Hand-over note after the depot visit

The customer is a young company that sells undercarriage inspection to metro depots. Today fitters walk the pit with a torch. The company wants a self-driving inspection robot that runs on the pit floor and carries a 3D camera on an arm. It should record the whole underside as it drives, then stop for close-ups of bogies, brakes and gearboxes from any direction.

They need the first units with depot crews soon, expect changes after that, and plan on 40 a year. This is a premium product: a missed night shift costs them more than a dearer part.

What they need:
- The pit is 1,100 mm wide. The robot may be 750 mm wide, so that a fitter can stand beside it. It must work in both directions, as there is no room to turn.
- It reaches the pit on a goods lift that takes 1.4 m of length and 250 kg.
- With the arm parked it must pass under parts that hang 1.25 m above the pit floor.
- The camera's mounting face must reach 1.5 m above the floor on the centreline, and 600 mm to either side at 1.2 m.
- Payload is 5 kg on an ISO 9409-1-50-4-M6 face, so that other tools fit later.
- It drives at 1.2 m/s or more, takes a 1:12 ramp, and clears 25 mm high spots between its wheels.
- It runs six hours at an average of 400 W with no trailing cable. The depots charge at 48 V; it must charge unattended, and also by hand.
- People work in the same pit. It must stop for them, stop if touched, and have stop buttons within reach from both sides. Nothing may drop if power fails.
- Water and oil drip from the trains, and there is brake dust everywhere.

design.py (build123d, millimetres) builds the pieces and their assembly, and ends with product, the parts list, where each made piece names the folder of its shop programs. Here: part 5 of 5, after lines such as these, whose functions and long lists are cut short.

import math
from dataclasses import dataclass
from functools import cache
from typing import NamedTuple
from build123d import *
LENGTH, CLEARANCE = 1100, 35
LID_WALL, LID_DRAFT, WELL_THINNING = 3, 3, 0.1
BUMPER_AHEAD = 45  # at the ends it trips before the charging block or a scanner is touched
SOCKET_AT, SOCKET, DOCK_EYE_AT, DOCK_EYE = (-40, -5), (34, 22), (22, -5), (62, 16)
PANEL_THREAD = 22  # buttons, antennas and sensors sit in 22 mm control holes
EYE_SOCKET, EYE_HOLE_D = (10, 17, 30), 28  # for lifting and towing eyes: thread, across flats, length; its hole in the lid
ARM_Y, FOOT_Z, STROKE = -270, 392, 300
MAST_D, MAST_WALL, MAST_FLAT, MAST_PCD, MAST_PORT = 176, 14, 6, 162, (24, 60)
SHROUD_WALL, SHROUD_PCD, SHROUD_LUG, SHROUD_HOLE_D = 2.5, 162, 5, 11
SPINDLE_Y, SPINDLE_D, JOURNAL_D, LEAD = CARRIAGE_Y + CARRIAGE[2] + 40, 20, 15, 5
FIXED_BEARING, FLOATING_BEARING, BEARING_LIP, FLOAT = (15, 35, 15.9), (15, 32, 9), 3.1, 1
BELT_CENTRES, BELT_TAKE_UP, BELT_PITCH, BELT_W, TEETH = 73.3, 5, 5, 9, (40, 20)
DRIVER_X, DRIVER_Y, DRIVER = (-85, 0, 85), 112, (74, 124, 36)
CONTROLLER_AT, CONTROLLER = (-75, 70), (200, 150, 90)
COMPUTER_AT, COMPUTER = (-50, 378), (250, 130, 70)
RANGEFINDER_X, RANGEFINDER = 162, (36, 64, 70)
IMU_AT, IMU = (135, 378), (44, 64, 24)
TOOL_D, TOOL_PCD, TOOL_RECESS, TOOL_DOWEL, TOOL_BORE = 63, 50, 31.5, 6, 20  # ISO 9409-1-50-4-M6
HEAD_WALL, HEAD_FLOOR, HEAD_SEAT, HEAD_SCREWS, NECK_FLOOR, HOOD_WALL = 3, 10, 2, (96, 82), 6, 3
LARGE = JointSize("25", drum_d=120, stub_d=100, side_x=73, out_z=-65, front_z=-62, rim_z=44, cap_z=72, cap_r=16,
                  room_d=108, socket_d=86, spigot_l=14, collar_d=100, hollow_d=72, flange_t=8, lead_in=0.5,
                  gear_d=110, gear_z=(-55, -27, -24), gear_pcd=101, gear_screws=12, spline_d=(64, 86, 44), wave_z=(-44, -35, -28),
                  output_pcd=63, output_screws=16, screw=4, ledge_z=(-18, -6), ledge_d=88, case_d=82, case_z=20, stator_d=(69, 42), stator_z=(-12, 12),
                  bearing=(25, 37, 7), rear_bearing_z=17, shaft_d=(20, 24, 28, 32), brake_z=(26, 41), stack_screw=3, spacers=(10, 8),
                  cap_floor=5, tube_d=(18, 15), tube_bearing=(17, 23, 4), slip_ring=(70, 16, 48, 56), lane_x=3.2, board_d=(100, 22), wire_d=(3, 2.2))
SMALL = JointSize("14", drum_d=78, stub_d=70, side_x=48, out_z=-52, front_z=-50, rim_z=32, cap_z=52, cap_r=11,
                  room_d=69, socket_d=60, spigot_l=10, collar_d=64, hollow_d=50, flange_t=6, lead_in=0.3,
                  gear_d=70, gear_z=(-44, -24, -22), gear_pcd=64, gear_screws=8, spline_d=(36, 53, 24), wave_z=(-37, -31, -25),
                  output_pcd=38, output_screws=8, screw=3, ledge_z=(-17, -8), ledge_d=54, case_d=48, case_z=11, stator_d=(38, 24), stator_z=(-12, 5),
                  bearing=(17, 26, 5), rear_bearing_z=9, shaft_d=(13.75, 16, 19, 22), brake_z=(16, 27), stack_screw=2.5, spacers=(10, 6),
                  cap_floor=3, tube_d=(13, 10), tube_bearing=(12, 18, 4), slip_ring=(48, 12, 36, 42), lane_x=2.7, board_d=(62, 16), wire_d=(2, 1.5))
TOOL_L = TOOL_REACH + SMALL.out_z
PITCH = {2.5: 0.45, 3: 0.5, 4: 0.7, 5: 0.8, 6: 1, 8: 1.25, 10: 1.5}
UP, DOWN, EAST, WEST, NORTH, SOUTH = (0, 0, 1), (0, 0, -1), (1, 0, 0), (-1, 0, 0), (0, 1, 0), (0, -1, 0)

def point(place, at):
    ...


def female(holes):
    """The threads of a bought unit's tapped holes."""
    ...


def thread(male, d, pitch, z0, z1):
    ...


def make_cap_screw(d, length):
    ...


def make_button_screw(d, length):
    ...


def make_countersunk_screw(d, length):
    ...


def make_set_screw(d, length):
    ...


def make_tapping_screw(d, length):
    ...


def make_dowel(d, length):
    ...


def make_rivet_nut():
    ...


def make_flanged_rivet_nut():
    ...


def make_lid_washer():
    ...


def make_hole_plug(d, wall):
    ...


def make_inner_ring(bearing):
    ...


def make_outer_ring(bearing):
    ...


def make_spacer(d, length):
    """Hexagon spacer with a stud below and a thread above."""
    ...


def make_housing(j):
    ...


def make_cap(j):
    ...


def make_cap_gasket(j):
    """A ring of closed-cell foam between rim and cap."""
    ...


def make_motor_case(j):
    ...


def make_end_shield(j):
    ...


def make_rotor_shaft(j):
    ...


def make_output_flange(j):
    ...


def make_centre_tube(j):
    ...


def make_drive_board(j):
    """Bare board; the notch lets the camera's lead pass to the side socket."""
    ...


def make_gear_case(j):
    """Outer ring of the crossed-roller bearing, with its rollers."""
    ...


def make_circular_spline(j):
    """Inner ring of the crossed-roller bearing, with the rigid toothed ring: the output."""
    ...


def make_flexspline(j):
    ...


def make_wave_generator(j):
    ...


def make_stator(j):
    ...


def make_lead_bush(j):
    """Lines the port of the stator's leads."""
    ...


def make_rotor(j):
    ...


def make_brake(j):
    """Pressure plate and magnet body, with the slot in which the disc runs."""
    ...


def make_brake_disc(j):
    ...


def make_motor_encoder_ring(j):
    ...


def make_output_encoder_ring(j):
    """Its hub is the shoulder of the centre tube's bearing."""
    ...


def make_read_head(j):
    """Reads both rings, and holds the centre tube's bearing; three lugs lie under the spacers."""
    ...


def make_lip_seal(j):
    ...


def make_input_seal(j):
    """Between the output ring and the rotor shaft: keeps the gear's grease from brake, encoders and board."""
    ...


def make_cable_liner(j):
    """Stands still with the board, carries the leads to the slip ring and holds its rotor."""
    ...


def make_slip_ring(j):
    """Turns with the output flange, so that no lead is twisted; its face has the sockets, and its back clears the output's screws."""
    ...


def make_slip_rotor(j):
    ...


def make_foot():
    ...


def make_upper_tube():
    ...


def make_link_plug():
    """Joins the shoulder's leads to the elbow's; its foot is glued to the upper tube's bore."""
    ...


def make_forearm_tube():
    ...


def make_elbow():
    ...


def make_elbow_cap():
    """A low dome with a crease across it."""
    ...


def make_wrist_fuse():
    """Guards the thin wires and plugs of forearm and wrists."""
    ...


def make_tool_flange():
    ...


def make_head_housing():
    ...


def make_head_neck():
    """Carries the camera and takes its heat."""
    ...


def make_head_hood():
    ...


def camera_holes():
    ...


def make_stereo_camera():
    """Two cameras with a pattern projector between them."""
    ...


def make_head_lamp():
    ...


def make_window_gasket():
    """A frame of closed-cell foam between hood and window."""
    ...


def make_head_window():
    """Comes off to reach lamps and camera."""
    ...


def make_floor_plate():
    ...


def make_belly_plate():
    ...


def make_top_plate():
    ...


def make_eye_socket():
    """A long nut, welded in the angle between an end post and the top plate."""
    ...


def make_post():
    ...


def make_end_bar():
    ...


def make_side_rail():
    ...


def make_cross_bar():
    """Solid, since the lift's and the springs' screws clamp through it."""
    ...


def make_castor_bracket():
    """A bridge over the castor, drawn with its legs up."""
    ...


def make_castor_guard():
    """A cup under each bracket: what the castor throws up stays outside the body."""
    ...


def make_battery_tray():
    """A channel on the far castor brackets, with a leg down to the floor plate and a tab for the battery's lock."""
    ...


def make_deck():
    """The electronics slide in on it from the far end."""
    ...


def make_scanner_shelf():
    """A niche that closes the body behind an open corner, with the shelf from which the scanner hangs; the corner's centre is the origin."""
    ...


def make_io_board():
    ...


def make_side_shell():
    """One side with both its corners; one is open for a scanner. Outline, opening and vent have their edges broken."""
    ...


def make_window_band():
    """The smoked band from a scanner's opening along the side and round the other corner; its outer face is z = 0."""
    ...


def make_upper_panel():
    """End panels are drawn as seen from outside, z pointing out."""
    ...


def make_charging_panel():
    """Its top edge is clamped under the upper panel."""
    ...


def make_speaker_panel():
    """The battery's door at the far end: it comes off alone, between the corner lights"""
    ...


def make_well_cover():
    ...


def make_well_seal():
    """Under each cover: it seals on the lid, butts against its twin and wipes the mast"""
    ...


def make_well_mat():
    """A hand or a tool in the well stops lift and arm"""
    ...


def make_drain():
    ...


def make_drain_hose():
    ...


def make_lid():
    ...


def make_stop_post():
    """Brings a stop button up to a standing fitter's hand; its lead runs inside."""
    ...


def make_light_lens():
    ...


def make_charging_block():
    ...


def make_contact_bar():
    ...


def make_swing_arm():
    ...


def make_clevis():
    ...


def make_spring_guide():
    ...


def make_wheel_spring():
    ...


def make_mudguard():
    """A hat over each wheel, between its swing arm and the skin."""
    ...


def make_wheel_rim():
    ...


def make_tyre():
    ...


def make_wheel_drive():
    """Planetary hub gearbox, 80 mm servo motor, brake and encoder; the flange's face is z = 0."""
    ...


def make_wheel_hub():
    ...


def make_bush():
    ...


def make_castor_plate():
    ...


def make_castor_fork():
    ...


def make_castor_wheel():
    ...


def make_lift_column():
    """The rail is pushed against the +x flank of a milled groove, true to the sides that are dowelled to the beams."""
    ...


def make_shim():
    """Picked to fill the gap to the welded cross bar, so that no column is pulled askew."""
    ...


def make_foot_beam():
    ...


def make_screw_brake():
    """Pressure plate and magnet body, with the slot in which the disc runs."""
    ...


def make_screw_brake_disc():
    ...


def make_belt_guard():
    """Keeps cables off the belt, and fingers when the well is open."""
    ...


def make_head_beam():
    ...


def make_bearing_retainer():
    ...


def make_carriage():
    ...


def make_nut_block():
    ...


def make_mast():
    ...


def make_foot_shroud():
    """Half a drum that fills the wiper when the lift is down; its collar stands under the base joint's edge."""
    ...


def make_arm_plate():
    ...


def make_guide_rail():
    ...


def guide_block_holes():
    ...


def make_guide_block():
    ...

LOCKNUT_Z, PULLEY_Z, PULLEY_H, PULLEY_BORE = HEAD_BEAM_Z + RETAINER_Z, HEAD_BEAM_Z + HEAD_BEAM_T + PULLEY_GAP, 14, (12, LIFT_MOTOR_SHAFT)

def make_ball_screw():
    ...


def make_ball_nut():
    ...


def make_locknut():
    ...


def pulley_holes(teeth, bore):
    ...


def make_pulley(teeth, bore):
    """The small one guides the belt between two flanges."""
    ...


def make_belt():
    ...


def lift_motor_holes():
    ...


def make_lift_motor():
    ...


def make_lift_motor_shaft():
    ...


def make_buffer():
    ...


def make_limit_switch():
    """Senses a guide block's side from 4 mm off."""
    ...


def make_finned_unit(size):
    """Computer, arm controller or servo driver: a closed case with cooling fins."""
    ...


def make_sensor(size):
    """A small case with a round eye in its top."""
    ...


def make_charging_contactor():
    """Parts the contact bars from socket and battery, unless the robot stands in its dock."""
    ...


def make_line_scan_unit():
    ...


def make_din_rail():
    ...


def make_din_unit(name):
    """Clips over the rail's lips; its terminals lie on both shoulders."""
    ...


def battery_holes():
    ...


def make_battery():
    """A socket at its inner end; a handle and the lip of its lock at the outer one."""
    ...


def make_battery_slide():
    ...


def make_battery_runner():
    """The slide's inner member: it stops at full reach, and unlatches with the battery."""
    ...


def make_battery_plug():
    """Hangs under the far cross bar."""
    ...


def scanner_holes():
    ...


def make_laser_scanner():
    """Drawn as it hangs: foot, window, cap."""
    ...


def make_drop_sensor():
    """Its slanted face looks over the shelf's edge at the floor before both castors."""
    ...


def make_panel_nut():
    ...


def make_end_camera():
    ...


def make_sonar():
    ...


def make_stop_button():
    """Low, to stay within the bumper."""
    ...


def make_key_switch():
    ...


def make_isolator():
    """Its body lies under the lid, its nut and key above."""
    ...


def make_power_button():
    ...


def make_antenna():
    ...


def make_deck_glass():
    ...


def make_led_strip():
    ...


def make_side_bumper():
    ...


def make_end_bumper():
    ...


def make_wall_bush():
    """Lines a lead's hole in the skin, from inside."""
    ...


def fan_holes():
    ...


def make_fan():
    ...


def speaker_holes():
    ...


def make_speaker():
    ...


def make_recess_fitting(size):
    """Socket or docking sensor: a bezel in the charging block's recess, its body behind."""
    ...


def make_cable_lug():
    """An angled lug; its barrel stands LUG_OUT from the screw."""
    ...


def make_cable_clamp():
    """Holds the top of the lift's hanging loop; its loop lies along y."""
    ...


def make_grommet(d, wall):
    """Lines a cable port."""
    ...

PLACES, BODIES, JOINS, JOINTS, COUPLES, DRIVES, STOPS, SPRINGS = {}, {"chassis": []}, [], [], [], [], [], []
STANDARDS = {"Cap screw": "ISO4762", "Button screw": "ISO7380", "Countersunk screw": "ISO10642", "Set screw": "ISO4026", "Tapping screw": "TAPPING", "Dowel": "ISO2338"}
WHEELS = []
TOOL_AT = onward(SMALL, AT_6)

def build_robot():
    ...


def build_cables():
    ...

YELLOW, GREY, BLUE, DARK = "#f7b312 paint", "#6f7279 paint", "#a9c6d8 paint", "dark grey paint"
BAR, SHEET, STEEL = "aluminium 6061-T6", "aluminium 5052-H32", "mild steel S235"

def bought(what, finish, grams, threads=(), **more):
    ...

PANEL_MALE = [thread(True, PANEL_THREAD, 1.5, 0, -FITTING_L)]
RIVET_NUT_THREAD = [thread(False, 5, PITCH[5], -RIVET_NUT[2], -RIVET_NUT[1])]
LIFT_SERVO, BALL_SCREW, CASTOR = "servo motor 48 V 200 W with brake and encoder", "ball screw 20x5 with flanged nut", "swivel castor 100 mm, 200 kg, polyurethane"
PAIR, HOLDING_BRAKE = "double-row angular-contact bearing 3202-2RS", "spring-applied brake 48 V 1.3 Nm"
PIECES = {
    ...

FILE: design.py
    "Ball screw": bought(BALL_SCREW, "steel", 950, [thread(True, JOURNAL_D, 1, PULLEY_Z, LOCKNUT_Z)]),
    "Ball nut": bought(BALL_SCREW, "steel", 340),
    "Locknut": bought("bearing locknut KM2, M15x1, self-locking", "blackened steel", 10, [thread(False, JOURNAL_D, 1, 0, 5)]),
    "Bearing 3202 inner ring": bought(PAIR, "steel", 22),
    "Bearing 3202 outer ring": bought(PAIR, "steel", 44),
    "Bearing 6002 inner ring": {"bought": "BEARING 6002"},
    "Bearing 6002 outer ring": {"bought": "BEARING 6002"},
    "Lift motor": bought(LIFT_SERVO, "black paint", 1250, female(lift_motor_holes())),
    "Lift motor shaft": bought(LIFT_SERVO, "steel", 200),
    "Screw pulley": bought("toothed pulley HTD 5M, 40 teeth, keyed bore 12", "aluminium", 108, female(pulley_holes(TEETH[0], PULLEY_BORE[0]))),
    "Motor pulley": bought("toothed pulley HTD 5M, 20 teeth, two flanges, keyed bore 14", "steel", 62, female(pulley_holes(TEETH[1], PULLEY_BORE[1]))),
    "Lift belt": bought("toothed belt HTD 300-5M-9", "black rubber", 10, material="rubber CR"),
    "Screw brake": bought(HOLDING_BRAKE, "blackened steel", 170),
    "Screw brake disc": bought(HOLDING_BRAKE, "steel", 35),
    "Shim": bought("slotted shim 40x25, from a set of 0.1 to 2 mm", "stainless steel", 6, material="stainless steel 304"),
    "Guide rail": bought("linear guide, 20 mm profile rail", "steel", 900),
    "Guide block": bought("linear guide block, size 20, short", "steel", 150, female(guide_block_holes())),
    "Buffer": bought("rubber buffer 16x9", "black rubber", 2, material="rubber NR"),
    "Limit switch": bought("inductive limit sensor 24 V, 8 mm sensing distance", "#e0a010 plastic", 30),
    "Battery": bought("lithium iron phosphate battery 48 V 60 Ah with management board, protection, thermistor, fuse and one-way charging port", "#27364f paint", 30000, female(battery_holes())),
    "Battery slide": bought("telescopic slide 45x350, 50 kg a pair, full extension with stop: outer member", "zinc steel", 390),
    "Battery runner": bought("telescopic slide 45x350: detachable inner member", "zinc steel", 130),
    "Battery plug": bought("floating blind-mate battery connector 48 V 100 A, with charging and signal contacts", "#55575c plastic", 260),
    "Isolator": bought("battery isolator switch 48 V 100 A, M22 panel mount, with removable key", "red plastic", 90, [thread(True, PANEL_THREAD, 1.5, 0, 12)]),
    "Charging contactor": bought("two-pole DC contactor 48 V 50 A with fuse and terminals, coil 24 V", "#55575c plastic", 380),
    "Servo driver": bought("servo driver 48 V, 20 A rated, 60 A peak, with Ethernet, encoder output, brake output and safe torque off", "black paint", 450),
    "Arm controller": bought("arm controller 48 V DC, 20 A, with two-channel safe stop, CAN master and brake resistor", "#8a8d92 paint", 3200),
    "Computer": bought("fanless industrial computer 24 V 60 W with frame grabber", "#3c4048 paint", 3400),
    "Line-scan unit": bought("line-scan camera 2k with 808 nm line laser, 24 V 30 W", "black paint", 4000),
    "Rangefinder": bought("laser rangefinder 24 V 2 W", "#1f5fa8 plastic", 180),
    "Inertial sensor": bought("inertial sensor 5 V 1 W", "#d86a1e paint", 80),
    "Drop sensor": bought("time-of-flight drop sensor 24 V 1 W, 90 degrees wide, with safety outputs", "black plastic", 30),
    "Laser scanner": bought("safety laser scanner 24 V 4 W, 270 degrees, with Ethernet", "#1d1d22 paint", 300, female(scanner_holes())),
    "Mounting rail": bought("top-hat rail EN 60715 35x7.5", "zinc steel", 130),
    "Main breaker": bought("DC circuit breaker and isolator, 2 poles, 63 A, rail clip", "#d8d8d4 plastic", 260),
    "Contactor": bought("DC safety contactor 80 A with precharge, coil 24 V, rail clip", "#55575c plastic", 450),
    "Fuse block": bought("fused distribution block 48 V: 25, 25, 10 and 20 A, and a separate way of 10 A, rail clip", "#9a9c9e plastic", 300),
    "Converter 24 V": bought("DC converter 48 V to 24 V 240 W, with remote on input, rail clip", "aluminium", 700),
    "Converter 12 V": bought("DC converter 24 V to 12 V 60 W, rail clip", "aluminium", 400),
    "Safety controller": bought("two-channel safety controller 24 V 5 W, rail clip", "#e8c814 plastic", 350),
    "Network switch": bought("Ethernet switch, 8 ports, 24 V 6 W, with power over Ethernet, rail clip", "#2c5a8c paint", 450),
    "Router": bought("5G and Wi-Fi router 12 V 10 W, rail clip", "#33353a paint", 450),
    "Rivet nut": bought("blind rivet nut M5, steel, small countersunk head", "zinc steel", 1.6, RIVET_NUT_THREAD),
    "Flanged rivet nut": bought("blind rivet nut M5, stainless steel, flat head", "stainless steel", 2.3, RIVET_NUT_THREAD),
    "Eye socket": bought("coupling nut M10x30, DIN 6334, for welding", DARK, 40, [thread(False, EYE_SOCKET[0], PITCH[EYE_SOCKET[0]], 0, EYE_SOCKET[2])], material=STEEL),
    "Lid plug": bought("hole plug 28 mm", "#f7b312 plastic", 2.5, material="TPE"),
    "Shroud plug": bought("hole plug 11 mm", "#3a3a40 plastic", 0.4, material="TPE"),
    "Well mat": bought("safety switching mat 24 V, 4 mm, IP67, cut to shape", "#2a292e rubber", 290, material="rubber NBR"),
    "Drain": bought("flanged drain fitting 9 mm with hose tail", "black plastic", 0.8, material="PA6"),
    "Drain hose": bought("silicone hose 8x12", "black rubber", 32, material="silicone rubber"),
    "Lid washer": bought("large washer M5, ISO 7093", "stainless steel", 1.4),
    "Panel nut": bought("panel nut M22x1.5", "black plastic", 3, [thread(False, PANEL_THREAD, 1.5, 0, 5)]),
    "End camera": bought("monitoring camera, M22 panel mount, power over Ethernet, 48 V 2 W", "#1c1c20 plastic", 60, PANEL_MALE),
    "Ultrasonic sensor": bought("ultrasonic sensor 5 m, M22 panel mount, 24 V 1 W", "stainless steel", 70, PANEL_MALE),
    "Stop button": bought("emergency stop button 22 mm, low head, two channels", "red plastic", 60, PANEL_MALE),
    "Key switch": bought("key switch 22 mm for the laser", "chrome", 55, PANEL_MALE),
    "Release switch": bought("key switch 22 mm, 48 V 3 A, spring return: brake release for wheels or arm", "chrome", 55, PANEL_MALE),
    "Power button": bought("latching push button 22 mm, 48 V 2 A", "#2f9e55 plastic", 45, PANEL_MALE),
    "Antenna": bought("puck antenna, 5G and Wi-Fi, M22 stud", "black plastic", 90, PANEL_MALE),
    "Deck glass": bought("toughened glass 384x76x4", "clear", 290, material="glass"),
    "LED strip": bought("LED strip, blue, 24 V 2 W", "#2f7dff plastic", 6),
    "Side bumper": bought("safety contact edge 29 high, IP54, made to shape", "#2a292e rubber", 780, material="rubber EPDM"),
    "End bumper": bought("safety contact edge 29x45x403, IP54", "#2a292e rubber", 360, material="rubber EPDM"),
    "Wall bush": bought("silicone cable bush 8 mm, for sheet", "black rubber", 0.1, material="silicone rubber"),
    "Fan": bought("filter fan 80x25, 24 V 3 W", "black plastic", 90, female(fan_holes())),
    "Speaker": bought("voice alarm speaker 24 V 5 W", "black plastic", 180, female(speaker_holes())),
    "Charging socket": bought("manual charging socket 48 V 40 A with flap and pilot contact", "#6b6474 plastic", 30),
    "Docking sensor": bought("infrared docking sensor 24 V 1 W", "black plastic", 25),
    "Cable lug": bought("angled cable lug 6 mm2, M4", "nickel", 4, material="copper"),
    "Cable clamp": bought("rubber-lined cable clamp 14 mm", "zinc steel", 8),
    "Grommet": bought("cable grommet 24 mm", "black rubber", 4, material="rubber EPDM"),
    "Head grommet": bought("cable grommet 20 mm", "black rubber", 2, material="rubber EPDM"),
    "Link plug": bought("harness connector 48 V 30 A, with ways for CAN and Ethernet, on an adhesive foot", "black plastic", 45),
    "Wrist fuse": bought("blade fuse 58 V 7.5 A in its holder", "black plastic", 8),
    "Stereo camera": bought("structured-light 3D camera, power over Ethernet, 48 V 15 W, with switched lamp output", "black paint", 620, female(camera_holes())),
    "Head lamp": bought("LED bar lamp 48 V 3 W", "white plastic", 70),
}


def standard_parts():
    kinds = {name: name.rpartition(" ") for name in PLACES}
    return {name: {"bought": f"{STANDARDS[kind]} {size}"} for name, (kind, _, size) in kinds.items() if kind in STANDARDS}


if __name__ == "__main__":
    order = build_robot()
    assembly = Compound(children=[
        *[at * make_floor_plate() for at in PLACES["Floor plate"]],  # Floor plate
        *[at * make_belly_plate() for at in PLACES["Belly plate"]],  # Belly plate
        *[at * make_post() for at in PLACES["Post"]],  # Post
        *[at * make_castor_bracket() for at in PLACES["Castor bracket"]],  # Castor bracket
        *[at * make_battery_tray() for at in PLACES["Battery tray"]],  # Battery tray
        *[at * make_end_bar() for at in PLACES["End bar"]],  # End bar
        *[at * make_side_rail() for at in PLACES["Side rail"]],  # Side rail
        *[at * make_cross_bar() for at in PLACES["Cross bar"]],  # Cross bar
        *[at * make_top_plate() for at in PLACES["Top plate"]],  # Top plate
        *[at * make_eye_socket() for at in PLACES["Eye socket"]],  # Eye socket
        *[at * make_rivet_nut() for at in PLACES["Rivet nut"]],  # Rivet nut
        *[at * make_flanged_rivet_nut() for at in PLACES["Flanged rivet nut"]],  # Flanged rivet nut
        *[at * make_castor_plate() for at in PLACES["Castor plate"]],  # Castor plate
        *[at * make_castor_fork() for at in PLACES["Castor fork"]],  # Castor fork
        *[at * make_castor_wheel() for at in PLACES["Castor wheel"]],  # Castor wheel
        *[at * make_castor_guard() for at in PLACES["Castor guard"]],  # Castor guard
        *[at * make_charging_contactor() for at in PLACES["Charging contactor"]],  # Charging contactor
        *[at * make_finned_unit(DRIVER) for at in PLACES["Servo driver"]],  # Servo driver
        *[at * make_drop_sensor() for at in PLACES["Drop sensor"]],  # Drop sensor
        *[at * make_wheel_rim() for at in PLACES["Wheel rim"]],  # Wheel rim
        *[at * make_tyre() for at in PLACES["Tyre"]],  # Tyre
        *[at * make_swing_arm() for at in PLACES["Swing arm"]],  # Swing arm
        *[at * make_bush() for at in PLACES["Bush"]],  # Bush
        *[at * make_clevis() for at in PLACES["Clevis"]],  # Clevis
        *[at * make_wheel_drive() for at in PLACES["Wheel drive"]],  # Wheel drive
        *[at * make_wheel_hub() for at in PLACES["Wheel hub"]],  # Wheel hub
        *[at * make_spring_guide() for at in PLACES["Spring guide"]],  # Spring guide
        *[at * make_wheel_spring() for at in PLACES["Wheel spring"]],  # Wheel spring
        *[at * make_mudguard() for at in PLACES["Mudguard"]],  # Mudguard
        *[at * make_ball_screw() for at in PLACES["Ball screw"]],  # Ball screw
        *[at * make_ball_nut() for at in PLACES["Ball nut"]],  # Ball nut
        *[at * make_nut_block() for at in PLACES["Nut block"]],  # Nut block
        *[at * make_inner_ring(FLOATING_BEARING) for at in PLACES["Bearing 6002 inner ring"]],  # Bearing 6002 inner ring
        *[at * make_outer_ring(FLOATING_BEARING) for at in PLACES["Bearing 6002 outer ring"]],  # Bearing 6002 outer ring
        *[at * make_head_beam() for at in PLACES["Head beam"]],  # Head beam
        *[at * make_inner_ring(FIXED_BEARING) for at in PLACES["Bearing 3202 inner ring"]],  # Bearing 3202 inner ring
        *[at * make_outer_ring(FIXED_BEARING) for at in PLACES["Bearing 3202 outer ring"]],  # Bearing 3202 outer ring
        *[at * make_bearing_retainer() for at in PLACES["Bearing retainer"]],  # Bearing retainer
        *[at * make_buffer() for at in PLACES["Buffer"]],  # Buffer
        *[at * make_lift_motor() for at in PLACES["Lift motor"]],  # Lift motor
        *[at * make_lift_motor_shaft() for at in PLACES["Lift motor shaft"]],  # Lift motor shaft
        *[at * make_foot_beam() for at in PLACES["Foot beam"]],  # Foot beam
        *[at * make_screw_brake() for at in PLACES["Screw brake"]],  # Screw brake
        *[at * make_screw_brake_disc() for at in PLACES["Screw brake disc"]],  # Screw brake disc
        *[at * make_locknut() for at in PLACES["Locknut"]],  # Locknut
        *[at * make_pulley(TEETH[0], PULLEY_BORE[0]) for at in PLACES["Screw pulley"]],  # Screw pulley
        *[at * make_belt() for at in PLACES["Lift belt"]],  # Lift belt
        *[at * make_pulley(TEETH[1], PULLEY_BORE[1]) for at in PLACES["Motor pulley"]],  # Motor pulley
        *[at * make_belt_guard() for at in PLACES["Belt guard"]],  # Belt guard
        *[at * make_lift_column() for at in PLACES["Lift column"]],  # Lift column
        *[at * make_shim() for at in PLACES["Shim"]],  # Shim
        *[at * make_guide_rail() for at in PLACES["Guide rail"]],  # Guide rail
        *[at * make_guide_block() for at in PLACES["Guide block"]],  # Guide block
        *[at * make_limit_switch() for at in PLACES["Limit switch"]],  # Limit switch
        *[at * make_mast() for at in PLACES["Mast"]],  # Mast
        *[at * make_grommet(MAST_PORT[0], MAST_WALL) for at in PLACES["Grommet"]],  # Grommet
        *[at * make_grommet(TOOL_BORE, HEAD_FLOOR - HEAD_SEAT) for at in PLACES["Head grommet"]],  # Head grommet
        *[at * make_carriage() for at in PLACES["Carriage"]],  # Carriage
        *[at * make_battery() for at in PLACES["Battery"]],  # Battery
        *[at * make_battery_slide() for at in PLACES["Battery slide"]],  # Battery slide
        *[at * make_battery_runner() for at in PLACES["Battery runner"]],  # Battery runner
        *[at * make_battery_plug() for at in PLACES["Battery plug"]],  # Battery plug
        *[at * make_deck() for at in PLACES["Deck"]],  # Deck
        *[at * make_din_rail() for at in PLACES["Mounting rail"]],  # Mounting rail
        *[at * make_din_unit("Main breaker") for at in PLACES["Main breaker"]],  # Main breaker
        *[at * make_din_unit("Contactor") for at in PLACES["Contactor"]],  # Contactor
        *[at * make_din_unit("Fuse block") for at in PLACES["Fuse block"]],  # Fuse block
        *[at * make_din_unit("Converter 24 V") for at in PLACES["Converter 24 V"]],  # Converter 24 V
        *[at * make_din_unit("Converter 12 V") for at in PLACES["Converter 12 V"]],  # Converter 12 V
        *[at * make_din_unit("Safety controller") for at in PLACES["Safety controller"]],  # Safety controller
        *[at * make_din_unit("Network switch") for at in PLACES["Network switch"]],  # Network switch
        *[at * make_din_unit("Router") for at in PLACES["Router"]],  # Router
        *[at * make_finned_unit(CONTROLLER) for at in PLACES["Arm controller"]],  # Arm controller
        *[at * make_finned_unit(COMPUTER) for at in PLACES["Computer"]],  # Computer
        *[at * make_line_scan_unit() for at in PLACES["Line-scan unit"]],  # Line-scan unit
        *[at * make_sensor(IMU) for at in PLACES["Inertial sensor"]],  # Inertial sensor
        *[at * make_sensor(RANGEFINDER) for at in PLACES["Rangefinder"]],  # Rangefinder
        *[at * make_io_board() for at in PLACES["IO board"]],  # IO board
        *[at * make_cable_clamp() for at in PLACES["Cable clamp"]],  # Cable clamp
        *[at * make_scanner_shelf() for at in PLACES["Scanner shelf"]],  # Scanner shelf
        *[at * make_laser_scanner() for at in PLACES["Laser scanner"]],  # Laser scanner
        *[at * make_charging_block() for at in PLACES["Charging block"]],  # Charging block
        *[at * make_contact_bar() for at in PLACES["Contact bar"]],  # Contact bar
        *[at * make_cable_lug() for at in PLACES["Cable lug"]],  # Cable lug
        *[at * make_recess_fitting(SOCKET) for at in PLACES["Charging socket"]],  # Charging socket
        *[at * make_recess_fitting(DOCK_EYE) for at in PLACES["Docking sensor"]],  # Docking sensor

        *[at * make_charging_panel() for at in PLACES["Charging panel"]],  # Charging panel
        *[at * make_wall_bush() for at in PLACES["Wall bush"]],  # Wall bush
        *[at * make_end_bumper() for at in PLACES["End bumper"]],  # End bumper
        *[at * make_sonar() for at in PLACES["Ultrasonic sensor"]],  # Ultrasonic sensor
        *[at * make_panel_nut() for at in PLACES["Panel nut"]],  # Panel nut
        *[at * make_speaker_panel() for at in PLACES["Speaker panel"]],  # Speaker panel
        *[at * make_speaker() for at in PLACES["Speaker"]],  # Speaker
        *[at * make_side_shell() for at in PLACES["Side shell"]],  # Side shell
        *[at * make_window_band() for at in PLACES["Window band"]],  # Window band
        *[at * make_side_bumper() for at in PLACES["Side bumper"]],  # Side bumper
        *[at * make_fan() for at in PLACES["Fan"]],  # Fan
        *[at * make_upper_panel() for at in PLACES["Upper panel"]],  # Upper panel
        *[at * make_end_camera() for at in PLACES["End camera"]],  # End camera
        *[at * make_led_strip() for at in PLACES["LED strip"]],  # LED strip
        *[at * make_light_lens() for at in PLACES["Light lens"]],  # Light lens
        *[at * make_lid() for at in PLACES["Lid"]],  # Lid
        *[at * make_deck_glass() for at in PLACES["Deck glass"]],  # Deck glass
        *[at * make_stop_button() for at in PLACES["Stop button"]],  # Stop button
        *[at * make_stop_post() for at in PLACES["Stop post"]],  # Stop post
        *[at * make_antenna() for at in PLACES["Antenna"]],  # Antenna
        *[at * make_key_switch() for at in PLACES["Key switch"]],  # Key switch
        *[at * make_power_button() for at in PLACES["Power button"]],  # Power button
        *[at * make_key_switch() for at in PLACES["Release switch"]],  # Release switch
        *[at * make_isolator() for at in PLACES["Isolator"]],  # Isolator
        *[at * make_hole_plug(EYE_HOLE_D, LID_WALL) for at in PLACES["Lid plug"]],  # Lid plug
        *[at * make_drain() for at in PLACES["Drain"]],  # Drain
        *[at * make_drain_hose() for at in PLACES["Drain hose"]],  # Drain hose
        *[at * make_lid_washer() for at in PLACES["Lid washer"]],  # Lid washer
        *[at * make_well_cover() for at in PLACES["Well cover"]],  # Well cover
        *[at * make_well_seal() for at in PLACES["Well seal"]],  # Well seal
        *[at * make_well_mat() for at in PLACES["Well mat"]],  # Well mat
        *[at * make_rotor_shaft(LARGE) for at in PLACES["Rotor shaft 25"]],  # Rotor shaft 25
        *[at * make_rotor(LARGE) for at in PLACES["Rotor 25"]],  # Rotor 25
        *[at * make_motor_case(LARGE) for at in PLACES["Motor case 25"]],  # Motor case 25
        *[at * make_lead_bush(LARGE) for at in PLACES["Lead bush 25"]],  # Lead bush 25
        *[at * make_inner_ring(LARGE.bearing) for at in PLACES["Bearing 6805 inner ring"]],  # Bearing 6805 inner ring
        *[at * make_outer_ring(LARGE.bearing) for at in PLACES["Bearing 6805 outer ring"]],  # Bearing 6805 outer ring
        *[at * make_stator(LARGE) for at in PLACES["Stator 25"]],  # Stator 25
        *[at * make_end_shield(LARGE) for at in PLACES["End shield 25"]],  # End shield 25
        *[at * make_brake(LARGE) for at in PLACES["Brake 25"]],  # Brake 25
        *[at * make_brake_disc(LARGE) for at in PLACES["Brake disc 25"]],  # Brake disc 25
        *[at * make_output_flange(LARGE) for at in PLACES["Output flange 25"]],  # Output flange 25
        *[at * make_centre_tube(LARGE) for at in PLACES["Centre tube 25"]],  # Centre tube 25
        *[at * make_cable_liner(LARGE) for at in PLACES["Cable liner 25"]],  # Cable liner 25
        *[at * make_housing(LARGE) for at in PLACES["Housing 25"]],  # Housing 25
        *[at * make_gear_case(LARGE) for at in PLACES["Gear case 25"]],  # Gear case 25
        *[at * make_flexspline(LARGE) for at in PLACES["Flexspline 25"]],  # Flexspline 25
        *[at * make_circular_spline(LARGE) for at in PLACES["Circular spline 25"]],  # Circular spline 25
        *[at * make_wave_generator(LARGE) for at in PLACES["Wave generator 25"]],  # Wave generator 25
        *[at * make_lip_seal(LARGE) for at in PLACES["Lip seal 25"]],  # Lip seal 25
        *[at * make_input_seal(LARGE) for at in PLACES["Input seal 25"]],  # Input seal 25
        *[at * make_slip_ring(LARGE) for at in PLACES["Slip ring 25"]],  # Slip ring 25
        *[at * make_slip_rotor(LARGE) for at in PLACES["Slip rotor 25"]],  # Slip rotor 25
        *[at * make_inner_ring(LARGE.tube_bearing) for at in PLACES["Bearing 6703 inner ring"]],  # Bearing 6703 inner ring
        *[at * make_outer_ring(LARGE.tube_bearing) for at in PLACES["Bearing 6703 outer ring"]],  # Bearing 6703 outer ring
        *[at * make_motor_encoder_ring(LARGE) for at in PLACES["Motor encoder ring 25"]],  # Motor encoder ring 25
        *[at * make_output_encoder_ring(LARGE) for at in PLACES["Output encoder ring 25"]],  # Output encoder ring 25
        *[at * make_read_head(LARGE) for at in PLACES["Read head 25"]],  # Read head 25
        *[at * make_drive_board(LARGE) for at in PLACES["Drive board 25"]],  # Drive board 25
        *[at * make_cap_gasket(LARGE) for at in PLACES["Cap gasket 25"]],  # Cap gasket 25
        *[at * make_cap(LARGE) for at in PLACES["Cap 25"]],  # Cap 25
        *[at * make_rotor_shaft(SMALL) for at in PLACES["Rotor shaft 14"]],  # Rotor shaft 14
        *[at * make_rotor(SMALL) for at in PLACES["Rotor 14"]],  # Rotor 14
        *[at * make_motor_case(SMALL) for at in PLACES["Motor case 14"]],  # Motor case 14
        *[at * make_lead_bush(SMALL) for at in PLACES["Lead bush 14"]],  # Lead bush 14
        *[at * make_inner_ring(SMALL.bearing) for at in PLACES["Bearing 6803 inner ring"]],  # Bearing 6803 inner ring
        *[at * make_outer_ring(SMALL.bearing) for at in PLACES["Bearing 6803 outer ring"]],  # Bearing 6803 outer ring
        *[at * make_stator(SMALL) for at in PLACES["Stator 14"]],  # Stator 14
        *[at * make_end_shield(SMALL) for at in PLACES["End shield 14"]],  # End shield 14
        *[at * make_brake(SMALL) for at in PLACES["Brake 14"]],  # Brake 14
        *[at * make_brake_disc(SMALL) for at in PLACES["Brake disc 14"]],  # Brake disc 14
        *[at * make_output_flange(SMALL) for at in PLACES["Output flange 14"]],  # Output flange 14
        *[at * make_centre_tube(SMALL) for at in PLACES["Centre tube 14"]],  # Centre tube 14
        *[at * make_cable_liner(SMALL) for at in PLACES["Cable liner 14"]],  # Cable liner 14
        *[at * make_housing(SMALL) for at in PLACES["Housing 14"]],  # Housing 14
        *[at * make_gear_case(SMALL) for at in PLACES["Gear case 14"]],  # Gear case 14
        *[at * make_flexspline(SMALL) for at in PLACES["Flexspline 14"]],  # Flexspline 14
        *[at * make_circular_spline(SMALL) for at in PLACES["Circular spline 14"]],  # Circular spline 14
        *[at * make_wave_generator(SMALL) for at in PLACES["Wave generator 14"]],  # Wave generator 14
        *[at * make_lip_seal(SMALL) for at in PLACES["Lip seal 14"]],  # Lip seal 14
        *[at * make_input_seal(SMALL) for at in PLACES["Input seal 14"]],  # Input seal 14
        *[at * make_slip_ring(SMALL) for at in PLACES["Slip ring 14"]],  # Slip ring 14
        *[at * make_slip_rotor(SMALL) for at in PLACES["Slip rotor 14"]],  # Slip rotor 14
        *[at * make_inner_ring(SMALL.tube_bearing) for at in PLACES["Bearing 6701 inner ring"]],  # Bearing 6701 inner ring
        *[at * make_outer_ring(SMALL.tube_bearing) for at in PLACES["Bearing 6701 outer ring"]],  # Bearing 6701 outer ring
        *[at * make_motor_encoder_ring(SMALL) for at in PLACES["Motor encoder ring 14"]],  # Motor encoder ring 14
        *[at * make_output_encoder_ring(SMALL) for at in PLACES["Output encoder ring 14"]],  # Output encoder ring 14
        *[at * make_read_head(SMALL) for at in PLACES["Read head 14"]],  # Read head 14
        *[at * make_drive_board(SMALL) for at in PLACES["Drive board 14"]],  # Drive board 14
        *[at * make_cap_gasket(SMALL) for at in PLACES["Cap gasket 14"]],  # Cap gasket 14
        *[at * make_cap(SMALL) for at in PLACES["Cap 14"]],  # Cap 14
        *[at * make_arm_plate() for at in PLACES["Arm plate"]],  # Arm plate
        *[at * make_foot() for at in PLACES["Foot"]],  # Foot
        *[at * make_foot_shroud() for at in PLACES["Foot shroud"]],  # Foot shroud
        *[at * make_hole_plug(SHROUD_HOLE_D, SHROUD_WALL) for at in PLACES["Shroud plug"]],  # Shroud plug
        *[at * make_upper_tube() for at in PLACES["Upper tube"]],  # Upper tube
        *[at * make_link_plug() for at in PLACES["Link plug"]],  # Link plug
        *[at * make_elbow() for at in PLACES["Elbow"]],  # Elbow
        *[at * make_forearm_tube() for at in PLACES["Forearm tube"]],  # Forearm tube
        *[at * make_tool_flange() for at in PLACES["Tool flange"]],  # Tool flange
        *[at * make_head_housing() for at in PLACES["Head housing"]],  # Head housing
        *[at * make_head_neck() for at in PLACES["Head neck"]],  # Head neck
        *[at * make_stereo_camera() for at in PLACES["Stereo camera"]],  # Stereo camera
        *[at * make_head_hood() for at in PLACES["Head hood"]],  # Head hood
        *[at * make_head_lamp() for at in PLACES["Head lamp"]],  # Head lamp
        *[at * make_head_window() for at in PLACES["Head window"]],  # Head window
        *[at * make_window_gasket() for at in PLACES["Window gasket"]],  # Window gasket
        *[at * make_elbow_cap() for at in PLACES["Elbow cap"]],  # Elbow cap
        *[at * make_wrist_fuse() for at in PLACES["Wrist fuse"]],  # Wrist fuse
        *[at * make_button_screw(4, 6) for at in PLACES["Button screw M4x6"]],  # Button screw M4x6
        *[at * make_button_screw(4, 10) for at in PLACES["Button screw M4x10"]],  # Button screw M4x10
        *[at * make_button_screw(5, 10) for at in PLACES["Button screw M5x10"]],  # Button screw M5x10
        *[at * make_button_screw(5, 16) for at in PLACES["Button screw M5x16"]],  # Button screw M5x16
        *[at * make_cap_screw(2.5, 6) for at in PLACES["Cap screw M2.5x6"]],  # Cap screw M2.5x6
        *[at * make_cap_screw(2.5, 12) for at in PLACES["Cap screw M2.5x12"]],  # Cap screw M2.5x12
        *[at * make_cap_screw(2.5, 25) for at in PLACES["Cap screw M2.5x25"]],  # Cap screw M2.5x25
        *[at * make_cap_screw(3, 6) for at in PLACES["Cap screw M3x6"]],  # Cap screw M3x6
        *[at * make_cap_screw(3, 10) for at in PLACES["Cap screw M3x10"]],  # Cap screw M3x10
        *[at * make_cap_screw(3, 12) for at in PLACES["Cap screw M3x12"]],  # Cap screw M3x12
        *[at * make_cap_screw(3, 16) for at in PLACES["Cap screw M3x16"]],  # Cap screw M3x16
        *[at * make_cap_screw(3, 30) for at in PLACES["Cap screw M3x30"]],  # Cap screw M3x30
        *[at * make_cap_screw(3, 35) for at in PLACES["Cap screw M3x35"]],  # Cap screw M3x35
        *[at * make_cap_screw(4, 8) for at in PLACES["Cap screw M4x8"]],  # Cap screw M4x8
        *[at * make_cap_screw(4, 12) for at in PLACES["Cap screw M4x12"]],  # Cap screw M4x12
        *[at * make_cap_screw(4, 16) for at in PLACES["Cap screw M4x16"]],  # Cap screw M4x16
        *[at * make_cap_screw(4, 40) for at in PLACES["Cap screw M4x40"]],  # Cap screw M4x40
        *[at * make_cap_screw(4, 45) for at in PLACES["Cap screw M4x45"]],  # Cap screw M4x45
        *[at * make_cap_screw(5, 16) for at in PLACES["Cap screw M5x16"]],  # Cap screw M5x16
        *[at * make_cap_screw(5, 20) for at in PLACES["Cap screw M5x20"]],  # Cap screw M5x20
        *[at * make_cap_screw(6, 16) for at in PLACES["Cap screw M6x16"]],  # Cap screw M6x16
        *[at * make_cap_screw(6, 25) for at in PLACES["Cap screw M6x25"]],  # Cap screw M6x25
        *[at * make_cap_screw(6, 30) for at in PLACES["Cap screw M6x30"]],  # Cap screw M6x30
        *[at * make_cap_screw(6, 70) for at in PLACES["Cap screw M6x70"]],  # Cap screw M6x70
        *[at * make_cap_screw(8, 16) for at in PLACES["Cap screw M8x16"]],  # Cap screw M8x16
        *[at * make_cap_screw(8, 20) for at in PLACES["Cap screw M8x20"]],  # Cap screw M8x20
        *[at * make_cap_screw(8, 25) for at in PLACES["Cap screw M8x25"]],  # Cap screw M8x25
        *[at * make_cap_screw(8, 35) for at in PLACES["Cap screw M8x35"]],  # Cap screw M8x35
        *[at * make_cap_screw(8, 40) for at in PLACES["Cap screw M8x40"]],  # Cap screw M8x40
        *[at * make_cap_screw(8, 70) for at in PLACES["Cap screw M8x70"]],  # Cap screw M8x70
        *[at * make_countersunk_screw(3, 10) for at in PLACES["Countersunk screw M3x10"]],  # Countersunk screw M3x10
        *[at * make_countersunk_screw(4, 12) for at in PLACES["Countersunk screw M4x12"]],  # Countersunk screw M4x12
        *[at * make_dowel(3, 6) for at in PLACES["Dowel 3x6"]],  # Dowel 3x6
        *[at * make_dowel(4, 8) for at in PLACES["Dowel 4x8"]],  # Dowel 4x8
        *[at * make_dowel(6, 14) for at in PLACES["Dowel 6x14"]],  # Dowel 6x14
        *[at * make_dowel(8, 20) for at in PLACES["Dowel 8x20"]],  # Dowel 8x20
        *[at * make_dowel(16, 65) for at in PLACES["Dowel 16x65"]],  # Dowel 16x65
        *[at * make_set_screw(3, 3) for at in PLACES["Set screw M3x3"]],  # Set screw M3x3
        *[at * make_spacer(2.5, 6) for at in PLACES["Spacer M2.5x6"]],  # Spacer M2.5x6
        *[at * make_spacer(2.5, 10) for at in PLACES["Spacer M2.5x10"]],  # Spacer M2.5x10
        *[at * make_spacer(3, 8) for at in PLACES["Spacer M3x8"]],  # Spacer M3x8
        *[at * make_spacer(3, 10) for at in PLACES["Spacer M3x10"]],  # Spacer M3x10
        *[at * make_tapping_screw(2.9, 13) for at in PLACES["Tapping screw 2.9x13"]],  # Tapping screw 2.9x13
        *[at * make_tapping_screw(4.2, 13) for at in PLACES["Tapping screw 4.2x13"]],  # Tapping screw 4.2x13
    ])

    product = {
        "name": "Train undercarriage inspection robot",
        "yearly": 40,
        "pieces": {**PIECES, **standard_parts()},
        "bodies": BODIES,
        "joins": JOINS,
        "joints": JOINTS,
        "stops": STOPS,
        "couples": COUPLES,
        "springs": SPRINGS,
        "drives": DRIVES,
        "tools": [{"on": "Tool flange-1", "at": point(TOOL_AT, (0, 0, -TOOL_L)), "payload_kg": 5}],
        "rolls": {"along": NORTH, "wheels": WHEELS},
        # Supply rails:
        #   48 V, 63 A: battery, its plug, the isolator on the lid, main breaker. Ahead of the contactor a 10 A fuse feeds the 24 V converter, which the power button starts, and the brake release.
        #   Charging, 30 A: the socket, or the contact bars behind the charging contactor, into a one-way port. The contactor closes only in the dock and with the socket empty: else the bars are dead.
        #   48 V drives: contactor (80 A), fuse block; 25 A to each wheel driver, 10 A to the lift driver, 20 A to the arm controller.
        #   48 V arm, 15 A: arm controller, red and black wires from drive board to drive board through the slip rings; a 7.5 A fuse in the elbow guards forearm and wrists.
        #   24 V, 10 A: converter; safety controller, switch, computer, line-scan unit, IO board (2 A fuse).   12 V, 5 A: converter from 24 V; router.
        # Drivers and inputs:
        #   Wheel and lift motors with their brakes and encoders: one servo driver each (60 A peak), by one hybrid cable each; Ethernet, torque-off and brake release pass from driver to driver.
        #   Screw brake: the lift driver's brake output. The driver stops if its current shows a lost belt.
        #   Joint motors (16 A and 6 A peak), brakes and read heads: the joint's drive board, by three phase wires and two short leads; CAN bus from the arm controller, ended by the last board's jumper.
        #   Stop buttons, bumpers, scanners, drop sensors, well mats: safety controller. It drops the contactor and, as a second channel, the drivers' torque and the arm controller's safe stop;
        #   all brakes then close. Its key switch enables the line laser.
        #   Release switch, while it is held: lifts the wheels' brakes for towing, or one joint's at a time, with the drives off.
        #   Corner lights, fans, speaker, sonars, limit switches, rangefinders, docking sensor, the socket's pilot, the battery's gauge: IO board, one lead each.
        #   3D camera and end cameras: switch, with power over Ethernet. Head lamps: the 3D camera's switched output. Antennas: router.
        #   Scanners' data and inertial sensor: computer. Line-scan unit: triggered by the right wheel driver's encoder output.
        "cables": build_cables(),
        "order": order,
        "show": [
            {"move": {"roll": 500}, "seconds": 1.2},
            {"move": {"lift": 280, "shoulder": 15, "elbow": -35, "wrist 1": -20, "wrist 2": -35}, "seconds": 1.4},
            {"light": True, "seconds": 0.4},
            {"move": {"base": 80, "shoulder": -15, "elbow": -20, "wrist 1": 50, "flange": 90}, "seconds": 1.2},
            {"move": {"base": 150, "shoulder": 20, "elbow": -10, "wrist 1": 0, "wrist 2": 20, "flange": -45}, "seconds": 1.2},
            {"move": {"lift": 0, "base": 0, "shoulder": 0, "elbow": 0, "wrist 1": 0, "wrist 2": 0, "flange": 0}, "seconds": 1.6},
        ],
        "spec": {"grams": 205000, "size": [LENGTH + 2 * BUMPER_AHEAD, None, None], "volts": 48, "watts": 400, "run_hours": 6,
                 "work": [{"drive": "lift", "by": "motor", "out": "lift", "travel": STROKE, "newtons": 50, "rated": 1000}]},
    }
